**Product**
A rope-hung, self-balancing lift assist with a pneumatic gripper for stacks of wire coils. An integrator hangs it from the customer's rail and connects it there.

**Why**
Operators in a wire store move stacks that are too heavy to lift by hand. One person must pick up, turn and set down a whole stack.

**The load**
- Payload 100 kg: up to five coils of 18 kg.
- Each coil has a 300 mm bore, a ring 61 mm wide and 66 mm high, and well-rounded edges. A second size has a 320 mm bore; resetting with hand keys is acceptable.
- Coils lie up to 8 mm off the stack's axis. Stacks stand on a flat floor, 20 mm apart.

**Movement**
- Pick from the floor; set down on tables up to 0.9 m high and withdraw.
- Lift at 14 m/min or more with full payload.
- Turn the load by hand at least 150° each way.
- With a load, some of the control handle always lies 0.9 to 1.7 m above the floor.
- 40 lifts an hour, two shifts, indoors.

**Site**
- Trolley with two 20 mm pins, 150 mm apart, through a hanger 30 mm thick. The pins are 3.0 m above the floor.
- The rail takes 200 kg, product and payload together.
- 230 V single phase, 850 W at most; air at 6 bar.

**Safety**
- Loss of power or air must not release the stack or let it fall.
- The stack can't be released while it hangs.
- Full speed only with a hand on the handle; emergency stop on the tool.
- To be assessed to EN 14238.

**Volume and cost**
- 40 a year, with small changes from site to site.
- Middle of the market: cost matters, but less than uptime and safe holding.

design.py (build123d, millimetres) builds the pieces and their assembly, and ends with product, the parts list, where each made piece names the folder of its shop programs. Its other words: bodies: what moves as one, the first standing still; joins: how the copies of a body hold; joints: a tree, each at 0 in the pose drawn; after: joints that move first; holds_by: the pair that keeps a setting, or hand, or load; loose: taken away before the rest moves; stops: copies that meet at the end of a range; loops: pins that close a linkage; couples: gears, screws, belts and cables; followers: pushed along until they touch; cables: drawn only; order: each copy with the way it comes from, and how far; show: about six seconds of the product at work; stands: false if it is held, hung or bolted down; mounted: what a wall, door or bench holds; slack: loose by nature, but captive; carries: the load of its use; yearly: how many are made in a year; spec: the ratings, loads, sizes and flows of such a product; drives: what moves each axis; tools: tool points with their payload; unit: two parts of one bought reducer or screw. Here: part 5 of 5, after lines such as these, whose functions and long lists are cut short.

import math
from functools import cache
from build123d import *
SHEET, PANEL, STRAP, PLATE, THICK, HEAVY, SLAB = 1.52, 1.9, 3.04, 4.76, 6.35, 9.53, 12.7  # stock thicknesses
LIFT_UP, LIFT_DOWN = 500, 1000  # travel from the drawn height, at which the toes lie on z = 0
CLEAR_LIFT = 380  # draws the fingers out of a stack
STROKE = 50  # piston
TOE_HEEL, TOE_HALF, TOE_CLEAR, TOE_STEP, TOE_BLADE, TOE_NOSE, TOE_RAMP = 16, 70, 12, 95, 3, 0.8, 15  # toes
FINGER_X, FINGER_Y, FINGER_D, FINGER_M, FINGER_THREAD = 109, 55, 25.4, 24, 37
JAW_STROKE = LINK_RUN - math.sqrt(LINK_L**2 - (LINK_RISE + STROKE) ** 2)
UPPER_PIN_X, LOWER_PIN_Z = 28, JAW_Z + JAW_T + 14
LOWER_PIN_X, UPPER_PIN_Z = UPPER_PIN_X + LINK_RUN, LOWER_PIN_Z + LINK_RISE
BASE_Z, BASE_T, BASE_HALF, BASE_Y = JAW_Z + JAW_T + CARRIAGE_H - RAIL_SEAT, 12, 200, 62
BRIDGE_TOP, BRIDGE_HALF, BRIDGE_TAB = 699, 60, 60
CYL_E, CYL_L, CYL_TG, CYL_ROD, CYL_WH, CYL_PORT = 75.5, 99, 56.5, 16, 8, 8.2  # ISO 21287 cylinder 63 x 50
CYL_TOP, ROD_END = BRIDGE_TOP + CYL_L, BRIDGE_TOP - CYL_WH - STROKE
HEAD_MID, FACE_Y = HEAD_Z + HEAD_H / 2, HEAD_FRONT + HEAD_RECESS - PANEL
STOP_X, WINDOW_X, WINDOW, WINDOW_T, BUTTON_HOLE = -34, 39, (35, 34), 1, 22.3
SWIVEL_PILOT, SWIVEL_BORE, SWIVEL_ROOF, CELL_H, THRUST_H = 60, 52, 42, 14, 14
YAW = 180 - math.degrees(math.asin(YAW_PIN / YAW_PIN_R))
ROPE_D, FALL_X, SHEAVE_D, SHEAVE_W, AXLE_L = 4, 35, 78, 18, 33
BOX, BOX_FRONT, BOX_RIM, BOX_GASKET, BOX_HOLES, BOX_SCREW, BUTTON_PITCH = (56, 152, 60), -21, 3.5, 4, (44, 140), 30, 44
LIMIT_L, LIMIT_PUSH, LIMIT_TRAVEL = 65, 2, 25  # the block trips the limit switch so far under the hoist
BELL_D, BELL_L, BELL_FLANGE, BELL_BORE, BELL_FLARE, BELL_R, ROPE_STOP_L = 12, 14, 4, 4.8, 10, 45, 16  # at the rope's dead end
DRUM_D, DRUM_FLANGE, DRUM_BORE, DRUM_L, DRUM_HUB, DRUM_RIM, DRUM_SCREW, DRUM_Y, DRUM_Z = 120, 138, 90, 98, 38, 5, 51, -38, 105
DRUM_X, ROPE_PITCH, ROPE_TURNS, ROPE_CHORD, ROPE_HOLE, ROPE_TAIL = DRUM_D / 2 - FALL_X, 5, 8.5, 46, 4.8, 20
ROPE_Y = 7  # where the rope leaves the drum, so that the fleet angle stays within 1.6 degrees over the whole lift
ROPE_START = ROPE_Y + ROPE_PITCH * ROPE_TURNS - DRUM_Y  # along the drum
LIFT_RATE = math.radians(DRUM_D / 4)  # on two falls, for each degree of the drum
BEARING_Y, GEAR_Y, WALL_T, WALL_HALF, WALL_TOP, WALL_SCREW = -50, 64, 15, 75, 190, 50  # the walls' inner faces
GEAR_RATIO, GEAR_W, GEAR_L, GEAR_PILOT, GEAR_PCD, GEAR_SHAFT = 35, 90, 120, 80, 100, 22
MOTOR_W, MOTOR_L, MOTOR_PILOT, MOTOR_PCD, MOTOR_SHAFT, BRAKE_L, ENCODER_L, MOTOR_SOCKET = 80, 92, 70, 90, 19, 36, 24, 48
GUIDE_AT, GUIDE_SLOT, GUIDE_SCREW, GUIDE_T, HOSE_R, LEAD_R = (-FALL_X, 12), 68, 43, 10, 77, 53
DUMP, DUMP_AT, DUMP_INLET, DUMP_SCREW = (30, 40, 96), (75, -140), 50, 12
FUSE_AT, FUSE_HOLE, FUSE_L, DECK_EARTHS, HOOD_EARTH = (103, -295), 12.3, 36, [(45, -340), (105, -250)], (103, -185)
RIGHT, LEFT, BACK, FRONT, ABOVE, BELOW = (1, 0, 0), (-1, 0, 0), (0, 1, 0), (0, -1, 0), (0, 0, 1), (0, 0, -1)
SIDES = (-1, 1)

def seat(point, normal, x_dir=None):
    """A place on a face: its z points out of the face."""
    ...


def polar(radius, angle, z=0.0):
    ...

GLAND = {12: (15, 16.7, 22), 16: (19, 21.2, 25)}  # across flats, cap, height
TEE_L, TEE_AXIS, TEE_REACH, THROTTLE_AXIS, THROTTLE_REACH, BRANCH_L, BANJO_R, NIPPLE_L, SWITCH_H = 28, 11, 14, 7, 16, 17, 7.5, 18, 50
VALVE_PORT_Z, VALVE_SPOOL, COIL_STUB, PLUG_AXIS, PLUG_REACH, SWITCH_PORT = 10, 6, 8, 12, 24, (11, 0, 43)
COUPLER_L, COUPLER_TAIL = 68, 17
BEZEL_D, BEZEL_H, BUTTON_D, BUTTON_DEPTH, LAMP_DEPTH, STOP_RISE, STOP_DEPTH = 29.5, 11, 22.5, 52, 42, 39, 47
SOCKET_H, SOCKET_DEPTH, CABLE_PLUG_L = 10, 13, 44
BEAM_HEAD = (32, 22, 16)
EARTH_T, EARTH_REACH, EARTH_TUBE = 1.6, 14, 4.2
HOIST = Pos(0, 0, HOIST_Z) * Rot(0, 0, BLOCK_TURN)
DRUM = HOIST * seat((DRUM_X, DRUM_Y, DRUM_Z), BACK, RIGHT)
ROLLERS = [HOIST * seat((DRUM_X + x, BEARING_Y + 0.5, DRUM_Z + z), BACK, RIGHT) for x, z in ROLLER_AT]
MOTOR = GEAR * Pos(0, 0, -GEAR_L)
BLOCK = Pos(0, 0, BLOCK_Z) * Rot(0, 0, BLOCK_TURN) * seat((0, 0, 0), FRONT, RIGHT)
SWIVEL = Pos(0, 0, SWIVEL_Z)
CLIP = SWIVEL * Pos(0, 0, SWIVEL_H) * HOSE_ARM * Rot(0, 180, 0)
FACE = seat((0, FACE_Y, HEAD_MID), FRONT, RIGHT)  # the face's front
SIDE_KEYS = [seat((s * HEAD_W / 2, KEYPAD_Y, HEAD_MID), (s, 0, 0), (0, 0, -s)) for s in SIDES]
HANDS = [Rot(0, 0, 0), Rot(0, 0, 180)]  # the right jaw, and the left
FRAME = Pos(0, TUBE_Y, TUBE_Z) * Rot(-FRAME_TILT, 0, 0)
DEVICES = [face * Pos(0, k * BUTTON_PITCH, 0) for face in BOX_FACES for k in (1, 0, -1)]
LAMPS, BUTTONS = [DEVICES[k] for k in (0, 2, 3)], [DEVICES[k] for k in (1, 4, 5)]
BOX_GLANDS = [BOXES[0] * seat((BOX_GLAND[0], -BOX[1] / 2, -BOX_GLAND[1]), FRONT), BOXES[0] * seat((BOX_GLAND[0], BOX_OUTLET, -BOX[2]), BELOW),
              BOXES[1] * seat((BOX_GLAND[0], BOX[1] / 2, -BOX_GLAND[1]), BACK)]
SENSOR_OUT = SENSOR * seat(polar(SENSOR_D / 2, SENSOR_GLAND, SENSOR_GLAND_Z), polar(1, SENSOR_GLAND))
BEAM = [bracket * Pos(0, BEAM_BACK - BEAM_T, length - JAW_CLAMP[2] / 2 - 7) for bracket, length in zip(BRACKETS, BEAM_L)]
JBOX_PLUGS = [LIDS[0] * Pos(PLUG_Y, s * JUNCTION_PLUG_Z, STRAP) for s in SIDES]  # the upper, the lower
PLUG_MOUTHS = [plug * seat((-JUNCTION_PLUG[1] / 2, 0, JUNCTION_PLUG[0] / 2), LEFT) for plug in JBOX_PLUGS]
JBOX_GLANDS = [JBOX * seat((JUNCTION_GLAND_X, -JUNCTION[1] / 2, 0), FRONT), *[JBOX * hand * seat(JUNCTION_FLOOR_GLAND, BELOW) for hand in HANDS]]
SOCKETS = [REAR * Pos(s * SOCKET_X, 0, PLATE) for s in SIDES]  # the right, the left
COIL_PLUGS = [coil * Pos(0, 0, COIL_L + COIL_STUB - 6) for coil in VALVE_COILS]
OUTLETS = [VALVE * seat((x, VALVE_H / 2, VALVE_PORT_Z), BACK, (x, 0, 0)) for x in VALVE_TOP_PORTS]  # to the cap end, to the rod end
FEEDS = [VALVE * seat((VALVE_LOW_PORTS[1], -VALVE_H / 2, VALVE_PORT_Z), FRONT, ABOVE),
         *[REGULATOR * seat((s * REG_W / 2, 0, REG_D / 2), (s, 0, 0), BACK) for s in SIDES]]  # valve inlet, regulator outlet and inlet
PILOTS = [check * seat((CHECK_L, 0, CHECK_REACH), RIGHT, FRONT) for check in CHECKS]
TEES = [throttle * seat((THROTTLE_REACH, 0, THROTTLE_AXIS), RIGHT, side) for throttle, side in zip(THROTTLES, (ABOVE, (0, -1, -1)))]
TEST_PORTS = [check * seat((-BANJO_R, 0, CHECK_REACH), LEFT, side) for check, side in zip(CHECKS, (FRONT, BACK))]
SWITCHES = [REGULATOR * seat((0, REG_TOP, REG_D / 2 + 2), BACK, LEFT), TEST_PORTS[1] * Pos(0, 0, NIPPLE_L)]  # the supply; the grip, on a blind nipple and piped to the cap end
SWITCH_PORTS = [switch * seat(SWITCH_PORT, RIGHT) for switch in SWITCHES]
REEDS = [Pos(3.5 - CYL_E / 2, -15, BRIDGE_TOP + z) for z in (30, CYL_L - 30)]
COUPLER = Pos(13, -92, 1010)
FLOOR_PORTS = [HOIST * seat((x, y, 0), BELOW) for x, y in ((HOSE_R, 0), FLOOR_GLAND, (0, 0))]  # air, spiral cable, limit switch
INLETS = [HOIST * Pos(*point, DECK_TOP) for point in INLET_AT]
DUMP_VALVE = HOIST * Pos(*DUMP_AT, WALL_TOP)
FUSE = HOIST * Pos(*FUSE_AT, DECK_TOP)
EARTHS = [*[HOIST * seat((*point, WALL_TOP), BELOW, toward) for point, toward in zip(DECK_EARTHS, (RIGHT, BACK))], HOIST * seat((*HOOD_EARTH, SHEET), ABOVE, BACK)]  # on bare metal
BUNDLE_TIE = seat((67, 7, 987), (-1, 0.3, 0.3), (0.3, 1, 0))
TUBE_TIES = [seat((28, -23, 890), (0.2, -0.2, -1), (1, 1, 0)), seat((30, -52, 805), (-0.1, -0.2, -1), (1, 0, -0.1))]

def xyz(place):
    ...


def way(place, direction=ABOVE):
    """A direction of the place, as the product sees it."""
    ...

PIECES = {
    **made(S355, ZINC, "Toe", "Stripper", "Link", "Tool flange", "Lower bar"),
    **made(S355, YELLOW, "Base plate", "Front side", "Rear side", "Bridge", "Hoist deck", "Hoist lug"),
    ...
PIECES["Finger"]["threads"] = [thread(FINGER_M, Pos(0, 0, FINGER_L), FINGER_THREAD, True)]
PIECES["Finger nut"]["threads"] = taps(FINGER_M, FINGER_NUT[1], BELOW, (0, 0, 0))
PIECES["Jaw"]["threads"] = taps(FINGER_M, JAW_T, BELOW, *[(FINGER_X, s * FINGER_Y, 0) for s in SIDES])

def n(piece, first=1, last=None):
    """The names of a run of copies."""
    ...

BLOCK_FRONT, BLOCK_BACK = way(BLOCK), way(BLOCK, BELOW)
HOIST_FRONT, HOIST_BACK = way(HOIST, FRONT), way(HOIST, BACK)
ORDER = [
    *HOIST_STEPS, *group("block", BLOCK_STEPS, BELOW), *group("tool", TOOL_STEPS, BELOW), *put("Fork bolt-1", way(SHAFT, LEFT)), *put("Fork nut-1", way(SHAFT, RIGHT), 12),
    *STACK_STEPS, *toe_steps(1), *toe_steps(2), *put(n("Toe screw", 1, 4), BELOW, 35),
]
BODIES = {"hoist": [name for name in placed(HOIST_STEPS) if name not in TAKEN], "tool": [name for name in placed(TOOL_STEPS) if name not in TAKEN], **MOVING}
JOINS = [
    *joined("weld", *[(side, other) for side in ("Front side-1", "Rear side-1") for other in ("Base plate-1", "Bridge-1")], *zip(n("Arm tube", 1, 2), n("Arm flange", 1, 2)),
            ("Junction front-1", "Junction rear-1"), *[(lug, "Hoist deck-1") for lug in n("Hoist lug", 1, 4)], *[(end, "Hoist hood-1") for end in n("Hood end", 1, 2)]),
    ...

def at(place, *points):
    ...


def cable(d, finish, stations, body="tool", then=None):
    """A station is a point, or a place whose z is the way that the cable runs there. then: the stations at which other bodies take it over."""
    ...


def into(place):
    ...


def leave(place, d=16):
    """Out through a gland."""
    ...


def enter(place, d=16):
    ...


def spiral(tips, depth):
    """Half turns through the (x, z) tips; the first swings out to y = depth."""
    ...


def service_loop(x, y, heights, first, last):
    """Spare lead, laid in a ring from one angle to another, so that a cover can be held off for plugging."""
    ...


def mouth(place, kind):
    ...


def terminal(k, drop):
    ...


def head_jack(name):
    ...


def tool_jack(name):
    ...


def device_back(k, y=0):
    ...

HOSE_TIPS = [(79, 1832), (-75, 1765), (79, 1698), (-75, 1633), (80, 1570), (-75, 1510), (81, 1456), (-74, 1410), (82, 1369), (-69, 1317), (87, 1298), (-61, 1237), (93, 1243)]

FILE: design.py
LEAD_TIPS = [(58, 1846), (-48, 1806), (58, 1767), (-48, 1729), (59, 1692), (-47, 1656), (60, 1621), (-47, 1587), (62, 1554), (-46, 1522), (64, 1492), (-46, 1463), (65, 1433), (-48, 1407), (64, 1381),
             (-48, 1363), (63, 1336), (-48, 1324), (61, 1301), (-49, 1293), (61, 1272), (-50, 1269)]
ROPE_WRAP = [HOIST * seat((DRUM_X, ROPE_Y + ROPE_PITCH * (ROPE_TURNS - a / 360), DRUM_Z), FRONT, RIGHT) * seat(polar(DRUM_D / 2, a), polar(1, a + 90)) for a in range(0, int(360 * ROPE_TURNS) + 1, 45)]
ROPE = cable(ROPE_D, "#77797b metal", [*ROPE_WRAP, into(HOIST * Pos(-FALL_X, ROPE_Y, 0)), *[BLOCK * seat(polar(FALL_X, a), polar(1, a + 90)) for a in range(180, 361, 45)],
                                       *[HOIST * Pos(FALL_X, 0, THICK + BELL_FLANGE + z) for z in (-BELL_L, ROPE_STOP_L)]], "hoist", {-7: "block", -2: "hoist"})
ROPE_END = cable(ROPE_D, "#77797b metal", [*[DRUM * seat((x, ROPE_CHORD, ROPE_START), RIGHT) for x in (1 - ROPE_TAIL, 36)], DRUM * seat(polar(DRUM_D / 2 + 1.5, 40, ROPE_START), polar(1, -50)), ROPE_WRAP[0]], "drum")
BROWN, EARTH = "#6b4226 plastic", "#9bb52a plastic"
BLUE, NAVY, RED, WHITE, FLEX = "#2a78cc plastic", "#1d2f6e plastic", "#a3483c plastic", "#cfcfca plastic", "#161616 plastic"
PLUG_ENDS = [place * Pos(0, 0, SOCKET_H + CABLE_PLUG_L) for place in SOCKETS]
TEE_BRANCHES = [tee * seat((TEE_REACH, 0, TEE_AXIS), RIGHT) for tee in TEES]
AIR = [
    cable(8, BLUE, [into(INLETS[1] * Pos(0, 0, -18)), into(DUMP_VALVE * seat((0, DUMP[1] / 2, -DUMP_INLET), BACK))], "hoist"),
    cable(8, BLUE, [DUMP_VALVE * seat((0, 0, -DUMP[2]), BELOW), *at(HOIST, (85, -126, 58), (107, -92, 46), (112, -58, 46), (105, -28, 46), (87, -7, 42)), FLOOR_PORTS[0] * Pos(0, 0, -18)], "hoist"),
    cable(12, NAVY, [FLOOR_PORTS[0] * Pos(0, 0, 18), *spiral(HOSE_TIPS, -HOSE_R), (70, -56, 1221), (20, -72, 1195), (-30, -46, 1172), (-47, 0, 1165), (-22, 52, 1172), (41, 66, 1196), (92, 34, 1201),
                     CLIP * seat((-13, 0, 7.2), FRONT), (96, -38, 1187), (67, -64, 1156), (42, -82, 1122), into(COUPLER * Pos(0, 0, COUPLER_L + 10)), into(COUPLER * Pos(0, 0, COUPLER_L))], "hoist", {16: "tool", -1: "coupler"}),
    cable(6, BLUE, [into(COUPLER * Pos(0, 0, -COUPLER_TAIL)), (24, -97, 968), (50, -100, 943), (88, -100, 921), (125, -92, 911), (145, -66, 923), (121, -42, 955), (93, -18, 978), BUNDLE_TIE * Pos(-6.5, 0, 0),
                    (38, -4, 976), (25, -12, 941), TUBE_TIES[0], (38, -40, 848), TUBE_TIES[1], (30, -56, 760), (55, -66, 715), (100, -88, 684), (124, -74, 664),
                    into(mouth(FEEDS[2], "G1/8-6"))], "coupler", {1: "tool"}),
    cable(6, BLUE, [mouth(FEEDS[1], "G1/8-6"), (72, -74, 668), (52, -96, 684), (38, -108, 650), (16, -110, 615), into(mouth(FEEDS[0], "G1/8-6"))]),
    cable(4, BLUE, [mouth(OUTLETS[0], "G1/8-4"), (-56, -84, 686), (-62, -102, 716), (-58, -100, 746), (-38, -90, 764), into(TEES[0] * Pos(0, 0, TEE_L))]),
    cable(4, RED, [mouth(OUTLETS[1], "G1/8-4"), (52, -66, 688), (42, -63, 702), (0, -63, 693), (-34, -66, 696), (-42, -80, 693), into(TEES[1] * Pos(0, 0, TEE_L))]),
    cable(4, BLUE, [mouth(PILOTS[0], "M5-4"), (64, -92, 754), (45, -100, 747), (12, -106, 740), (2, -110, 715), into(TEE_BRANCHES[1])]),
    cable(4, BLUE, [mouth(PILOTS[1], "M5-4"), (60, -96, 655), (42, -104, 644), (21, -106, 655), (12, -106, 685), (10, -102, 720), into(TEE_BRANCHES[0])]),
    cable(4, BLUE, [mouth(TEST_PORTS[0], "M5-4"), (-24, -86, 755), (-45, -84, 752), (-60, -87, 748), into(SWITCH_PORTS[1])]),
]
CORES = into(INLETS[0] * Pos(0, 0, -30))  # the mains cord's sheath ends here

EARTH_ENDS = [place * seat((EARTH_REACH, 0, EARTH_TUBE / 2), RIGHT) for place in EARTHS]


def to_drive(k):
    """One of the three mains cores, from under the deck's gland."""
    return [*at(HOIST * Pos(0, 0, 3 * k), (92, -334, 110), (72, -338, 62), (20, -334, 50), (-20, -312, 55)), into(terminal(0, 133 - 3 * k))]


HOIST_WIRING = [cable(d, finish, stations, "hoist") for d, finish, stations in [
    (8, FLEX, [*enter(INLETS[0]), CORES]),
    (2.5, BROWN, [CORES, *at(HOIST, (100, -325, 142), (102, -304, 138)), FUSE * Pos(0, 0, -FUSE_L)]),
    (2.5, BROWN, [FUSE * seat((0, -5, 8 - FUSE_L), FRONT), *at(HOIST, (104, -313, 156)), *to_drive(0)]),
    (2.5, BLUE, [CORES, *to_drive(1)]),
    (2.5, EARTH, [CORES, *at(HOIST, (93, -336, 148), (79, -340, 154), (72, -340, 179)), into(EARTH_ENDS[0])]),
    (2.5, EARTH, [EARTH_ENDS[0], *at(HOIST, (74, -343, 176), (86, -341, 140)), *to_drive(2)]),
    (2.5, EARTH, [EARTH_ENDS[1], *at(HOIST, (107, -222, 172), (112, -212, 132), (112, -242, 108), (112, -244, 72), (106, -200, 58), (99, -150, 44), (101, -146, 13)), into(EARTH_ENDS[2])]),
    (5, FLEX, [terminal(0, 20), *at(HOIST, (-16, -298, 169), (23, -298, 166)), into(terminal(1, 25))]),
    (5, RED, [terminal(1, 45), *at(HOIST, (56, -296, 145)), into(terminal(2, 45))]),
    (5, RED, [terminal(2, 65), *at(HOIST, (60, -304, 130), (-10, -304, 146)), into(terminal(0, 40))]),
    (4, FLEX, [terminal(2, 30), *at(HOIST, (90, -290, 146), (100, -266, 140), (102, -210, 152), (108, -158, 163)), into(DUMP_VALVE * seat((DUMP[0] / 2, 0, -25), RIGHT))]),
    *[(d, finish, [terminal(0, WALL_TOP - z), *at(HOIST, (-33, -296, z), (-48, -304, z), (-63, -294, z), (-67, -260, z), (-66, -80, z), (-64, 100, z), (-60, GEAR_Y + WALL_T + GEAR_L + back - 30, (z + DRUM_Z) / 2)),
                   into(MOTOR * seat((-MOTOR_SOCKET, 0, -back), LEFT))])
      for d, finish, z, back in ((6, "#d9731f plastic", 115, MOTOR_L / 2), (4, FLEX, 100, MOTOR_L + BRAKE_L / 2), (5, "#3d8a4a plastic", 85, MOTOR_L + BRAKE_L + ENCODER_L / 2))],
    (4, FLEX, [into(FLOOR_PORTS[2] * Pos(0, 0, -14)), *at(HOIST, (-4, -14, 25), (-25, -36, 22), (-54, -42, 20), (-60, -80, 18), (-30, -200, 18), (-4, -268, 22), (4, -298, 65), (-4, -306, 118)), into(terminal(0, 58))]),
]]
LEAD_RUN = [terminal(2, 85), *at(HOIST, (86, -304, 88), (102, -302, 48), (112, -255, 28), (113, -150, 28), (112, -62, 28), (90, -38, 30), (52, -38, 28)), *leave(FLOOR_PORTS[1])]
SPIRAL_LEAD = cable(7.5, FLEX, [*LEAD_RUN, *spiral(LEAD_TIPS, LEAD_R), (-22, -46, 1271), (30, -46, 1264), (59, -6, 1246), (66, 30, 1200), (74, 42, 1140), (70, 75, 1095), (60, 125, 1068), (36, 136, 1056),
                                into(PLUG_ENDS[0])], "hoist", {len(LEAD_RUN) + 26: "tool"})
WRAP = [(122, -30, 1052), (100, -5, 1085), (94, 10, 1124), (106, 22, 1155), (123, 36, 1162), (132, 48, 1140), (123, 54, 1107), (104, 56, 1078)]
WRAP_END = [into(BUNDLE_TIE * Pos(3, 0, 0)), (88, 2, 967), (77, -8, 941), (50, -8, 928)]
CONDUIT = [*leave(BOX_GLANDS[1]), (-90, 22, 1032), (-72, 32, 1005), (-56, 32, 975), (-54, 30, 933), (-63, 30, 886), (-61, 36, 852), (-46, 62, 824), *enter(JBOX_GLANDS[2])]
TO_HANDLE_JACK = [*enter(JBOX_GLANDS[0]), into(tool_jack("handle"))]
LOOM = [(-36, -56, 725), (-35, -50, 768), (-32, -50, 802), (-9, -44, 827), (20, -38, 842), (38, -12, 838), (34, 22, 828), (34, 50, 822)]
LOOM_LAY = [(-2.1, 0), (2.1, 0), *[(x, y) for y in (-3.2, 3.2) for x in (-3, -1, 1, 3)]]


def along_loom(k, first=0):
    """Lead number k of the ten that run side by side from the panel to the tool board."""
    x, y = LOOM_LAY[k]
    return [*at(Pos(x, y, 1.5 * y), *LOOM[first:]), *[Pos(x, y, 0) * station for station in enter(JBOX_GLANDS[1])], into(tool_jack("valves") * Pos(2.5 * k - 11.25, 0, 0))]


TOOL_WIRING = [
    cable(8, FLEX, [PLUG_ENDS[1], (-36, 136, 1068), (-66, 112, 1120), (-75, 92, 1185), (-61, 80, 1214), (-44, 72, 1190), (-30, 70, 1110), (-8, 76, 1040), (-6, 42, 1006), (-34, 16, 995), (-58, 2, 972),
                    into(PLUG_MOUTHS[0] * Pos(0, 0, GLAND[16][2])), into(PLUG_MOUTHS[0] * Pos(0, 0, -9))]),
    cable(5, FLEX, [into(JBOX_PLUGS[0]), into(tool_jack("link"))]),
    cable(6, FLEX, [SENSOR_OUT * Pos(0, 0, -11), leave(SENSOR_OUT, 12)[1], *WRAP, (80, 68, 1052), (48, 66, 1026), (34, 48, 1009), (44, 24, 1000), *WRAP_END, *TO_HANDLE_JACK]),
    cable(13, FLEX, [leave(SENSOR_OUT, 12)[1], *WRAP, (80, 68, 1052), (48, 66, 1026), (34, 48, 1009), (44, 24, 1000), *WRAP_END, TO_HANDLE_JACK[0]]),
    cable(4, FLEX, [BEAM[0] * seat((BEAM_HEAD[0] / 2, -BEAM_HEAD[1] / 2, 0), RIGHT), *at(FRAME, (186, 28, -124), (176, 24, -104), (160, 22, -88)), *WRAP, (84, 34, 1040), (56, 20, 1014), (50, 14, 999),
                      *WRAP_END, *TO_HANDLE_JACK]),
    cable(10, FLEX, CONDUIT),
    *[cable(2, finish, [device_back(0, y), *CONDUIT, (-10, 92, 892), into(tool_jack("boxes"))]) for y, finish in ((3, RED), (0, BLUE))],
    cable(10, FLEX, [device_back(2), *leave(BOX_GLANDS[0]), (-104, -68, 866), (-97, -68, 846), (-106, -82, 824), *enter(BOX_GLANDS[2]), into(device_back(3))]),
    *[cable(4, RED, [device_back(k, -3), *at(DEVICES[k], (0, -BUTTON_PITCH / 2, -BUTTON_DEPTH - 5)), into(device_back(k + 1, 3))]) for k in (0, 1, 3, 4)],
    cable(12, FLEX, [Pos(-36, -62, 700), *LOOM[:2], seat(LOOM[2], (1, 0, 2))]),
    *[cable(4, WHITE, [plug * seat((PLUG_REACH, 0, PLUG_AXIS), RIGHT), (s * 56, -74, 602), (s * 42, -70, 591), (s * 27, -66, 604), *rest, (-36, -62, 700), *along_loom(k)])
      for k, plug, s, rest in zip((0, 1), COIL_PLUGS, SIDES, ([(-28, -60, 630), (-30, -60, 662)], [(29, -60, 630), (30, -60, 662), (22, -60, 688), (-14, -60, 686)]))],
    *[cable(2, finish, [SWITCHES[0] * seat((-14, 0, 22 + k), LEFT), (125 + k, -70, 660 + k), (128 + k, -64, 646), (111, -60, 650 - k), (62, -60, 666 - k), (44, -60, 700), (0, -52, 718 + k), *along_loom(lead)])
      for k, finish, lead in ((0, BLUE, 2), (4, RED, 3))],
    *[cable(2, finish, [SWITCHES[1] * seat((-14, 0, 22 + k), LEFT), (-50 - k, -62, 722), *along_loom(lead, 1)]) for k, finish, lead in ((0, BLUE, 4), (4, RED, 5))],
    *[cable(2, finish, [reed * seat((-4.5, 0, 8 - k), LEFT), *at(reed, (-12, -12, 13 - k), (-9, -28, 18 - k)), *along_loom(6 + 2 * level + k // 4, level + 1)])
      for level, reed in enumerate(REEDS) for k, finish in ((0, WHITE), (4, RED))],
]
HEAD_WIRING = [
    cable(4, FLEX, [SWIVEL * seat((0, -23.5, SWIVEL_ROOF - CELL_H + 1), BELOW), *at(SWIVEL, (0, -23, 0), (0, -17, -17)), *service_loop(-12, 0, (1064, 1059), 0, 360), into(head_jack("cell"))]),
    cable(4, FLEX, [FACE * seat((STOP_X, 0, -STOP_DEPTH), BELOW), *service_loop(-40, -1, (1056, 1064), 0, 360), into(head_jack("stop"))]),
    cable(4, FLEX, [FACE * seat((WINDOW_X, 0, -PANEL - 9), BELOW), *service_loop(26, -35, (1054, 1062), 0, 360), into(head_jack("display"))]),
    *[cable(4, FLEX, [into(key), *service_loop(s * 38, 0, (1051, 1045), 270, 270 - s * 450), into(head_jack(name))]) for key, s, name in zip(SIDE_KEYS, SIDES, ("left key", "right key"))],
    *[cable(5, FLEX, [seat((place * Pos(0, 0, -SOCKET_DEPTH)).position, (s, -1, 0)), (s * 38, 33.5, HEAD_MID - 3), (s * 52.5, 26, HEAD_MID - 6), (s * 44, 10, HEAD_MID - 12), into(head_jack(name))])
      for place, s, name in zip(SOCKETS, (1, -1), ("hoist", "link"))],
]

product = {
    "name": "Rope balancer with pneumatic wire coil gripper",
    "yearly": 40,
    "pieces": PIECES,
    "bodies": BODIES,
    "joins": JOINS,
    "joints": [
        {"name": "drum", "type": "hinge", "on": "hoist", "moves": "drum", "at": xyz(DRUM), "axis": HOIST_FRONT, "range": [round(-LIFT_UP / LIFT_RATE, 1), round(LIFT_DOWN / LIFT_RATE, 1)]},
        {"name": "rotor", "type": "hinge", "on": "hoist", "moves": "rotor", "at": xyz(MOTOR), "axis": HOIST_FRONT},
        *[{"name": f"roller {k}", "type": "hinge", "on": "hoist", "moves": f"roller {k}", "at": xyz(place), "axis": HOIST_FRONT} for k, place in enumerate(ROLLERS, 1)],
        {"name": "lift", "type": "cord", "on": "hoist", "moves": "block", "at": xyz(HOIST * Pos(-FALL_X, ROPE_Y, 0)), "axis": BELOW, "range": [-LIFT_UP, LIFT_DOWN]},
        {"name": "sheave", "type": "hinge", "on": "block", "moves": "sheave", "at": xyz(BLOCK), "axis": BLOCK_FRONT},
        {"name": "yaw", "type": "hinge", "on": "block", "moves": "tool", "at": xyz(SWIVEL), "axis": ABOVE, "range": [-round(YAW, 1), round(YAW, 1)], "holds_by": "hand"},
        {"name": "grip", "type": "slide", "on": "tool", "moves": "piston", "at": [0, 0, BRIDGE_TOP], "axis": ABOVE, "range": [0, STROKE]},
        *[joint for side, hand in zip(("right", "left"), HANDS) for joint in (
            {"name": f"{side} link", "type": "hinge", "on": "piston", "moves": f"{side} link", "at": xyz(hand * Pos(UPPER_PIN_X, 0, UPPER_PIN_Z)), "axis": way(hand, BACK)},
            {"name": f"{side} jaw", "type": "slide", "on": "tool", "moves": f"{side} jaw", "at": xyz(hand * Pos(FINGER_X, 0, BASE_Z)), "axis": way(hand, LEFT), "range": [0, round(JAW_STROKE, 2)]})],
        {"name": "limit", "type": "slide", "on": "hoist", "moves": "limit plunger", "at": xyz(HOIST), "axis": ABOVE, "range": [0, LIMIT_TRAVEL]},
        {"name": "stop button", "type": "slide", "on": "tool", "moves": "stop button", "at": xyz(FACE * Pos(STOP_X, 0, 0)), "axis": BACK, "range": [0, 5.5]},
        *[{"name": f"button {k}", "type": "slide", "on": "tool", "moves": f"button {k}", "at": xyz(place), "axis": way(place, BELOW), "range": [0, 4.2]} for k, place in enumerate(BUTTONS, 1)],
        {"name": "set down", "type": "slide", "on": "tool", "moves": "stack", "at": [0, 0, TOE_BLADE], "axis": BELOW, "range": [0, CLEAR_LIFT], "after": {"grip": STROKE}, "loose": True},
        {"name": "coupler", "type": "hinge", "on": "tool", "moves": "coupler", "at": xyz(COUPLER), "axis": ABOVE, "slack": True},
    ],
    "loops": [{"between": [f"{side} link", f"{side} jaw"], "at": xyz(hand * Pos(LOWER_PIN_X, 0, LOWER_PIN_Z)), "axis": BACK} for side, hand in zip(("right", "left"), HANDS)],
    "couples": [
        {"follows": "rotor", "drive": "drum", "ratio": GEAR_RATIO, "between": ["Gear input-1", "Gear output-1"], "unit": True},
        {"follows": "lift", "drive": "drum", "ratio": LIFT_RATE, "drum": "Drum-1"},
    ],
    "followers": [{"joint": "limit", "between": ["Limit plunger-1", "Front cheek-1"], "toward": -1}],
    "stops": [{"joint": "yaw", "at": s * round(YAW, 1), "between": n("Yaw pin", 1, 2)} for s in SIDES],
    "drives": [
        {"joint": "drum", "by": ["Motor stator-1", "Motor rotor-1"], "rated": 77, "peak": 120, "speed": 514, "brake": True},  # 2.4 N m x 35 x 0.92; the drive limits the peak to the gearbox's rating
        {"joint": "grip", "by": ["Cylinder-1", "Piston rod-1"], "rated": 1750, "peak": 1870, "speed": 50, "brake": True},
    ],
    "tools": [{"on": "Toe-1", "at": [0, 0, TOE_BLADE], "payload_kg": 100}],
    # Electrics.
    # 230 V AC, 6 A: from the site's isolator through the deck's gland; the live core passes a fuse of T 6.3 A to the servo drive and the power supply.
    # Earth: to a screw of its own on the deck, and on to the drive, the motor and the hood. All that hangs on the rope runs on 24 V.
    # 24 V DC, 2.5 A: from the power supply to the safety relay (0.1 A), the drive's brake output (0.5 A) and, down the spiral cable, the head board (0.1 A) and the tool board (0.3 A).
    # Safe 24 V, 0.3 A: from a contact of the safety relay to the dump valve and, on a core of its own, to the buttons and the valve's coils.
    # 5 V, 0.1 A: from a regulator on each board.
    # Motor, 4.2 A, limited to 6.5 A: servo drive (15 A peak), 4 x 1 mm2. Brake: the drive's output, 2 x 0.5 mm2. Encoder: the drive's input, its own cable.
    # Stop button: two channels through the spiral cable to the safety relay, which opens the drive's safe torque off, the brake's supply and the safe 24 V.
    # The coils are then dead, the dump valve vents the tool's air, and the check valves lock the piston where it is.
    # Limit switch: both contacts in series from 24 V to the drive's upward over-travel input, 2 x 0.5 mm2. Open, or with a broken lead, they stop the lifting and leave the lowering free.
    # The encoder slows the lift before it, and ends the downward travel.
    # Load cell, side keys and display: head board, which sends the speed demand to the drive by RS-485 through the spiral cable, and stops paying out when the rope goes slack.
    # Handle cell, light beam, buttons, lamps, reed and pressure switches and both valve coils: tool board, linked to the head board by RS-485.
    # The handle's signal is pulled down, and stops the lift outside 0.5 to 4.5 V. The beam's output goes on its own core to the drive's enable; without it the tool only floats, at 50 mm/s at most.
    # Grip coil: in series with the grip button and a transistor. Release coil: in series with the release buttons of both boxes and a transistor, which is checked at each release.
    # That transistor conducts only while the load cell reads the bare tool; the hoist lifts only with the piston at one of its ends, and a load only with pressure in the cap end.
    "cables": [ROPE, ROPE_END, *AIR, *HOIST_WIRING, SPIRAL_LEAD, *HEAD_WIRING, *TOOL_WIRING],
    "order": ORDER,
    "show": [
        {"move": {"drum": round(-CLEAR_LIFT / LIFT_RATE), "yaw": 90}, "seconds": 1.6},
        {"move": {"drum": 0, "yaw": 0}, "seconds": 1.6},
        {"move": {"grip": STROKE}, "seconds": 1},
        {"move": {"drum": round(-CLEAR_LIFT / LIFT_RATE), "set down": CLEAR_LIFT}, "seconds": 1.6},
    ],
    "carries": [{"on": n("Toe", 1, 2), "newtons": 1000}],
    # Air, 6 bar: the deck's bulkhead, dump valve, the floor's bulkhead, spiral hose, quick coupler, regulator, valve, then a throttle and a check valve at each port of the cylinder.
    "spec": {"grams": 72000, "volts": 230, "watts": 850,  # the mass is an estimate: 44 kg on the rope and 28 for the hoist
             "flows": [{"of": "air", "bar": 6, "in": xyz(COUPLER * Pos(0, 0, COUPLER_L - 3)), "out": xyz(COUPLER * Pos(0, 0, 3 - COUPLER_TAIL)), "bore": 3.5},
                       {"of": "air", "bar": 6, "in": [0, 10 - CYL_E / 2, CYL_TOP - CYL_PORT], "out": [0, 0, CYL_TOP - 3 * CYL_PORT], "bore": 2.5}]},
    "stands": False,
    "mounted": n("Hoist lug", 1, 4),
}
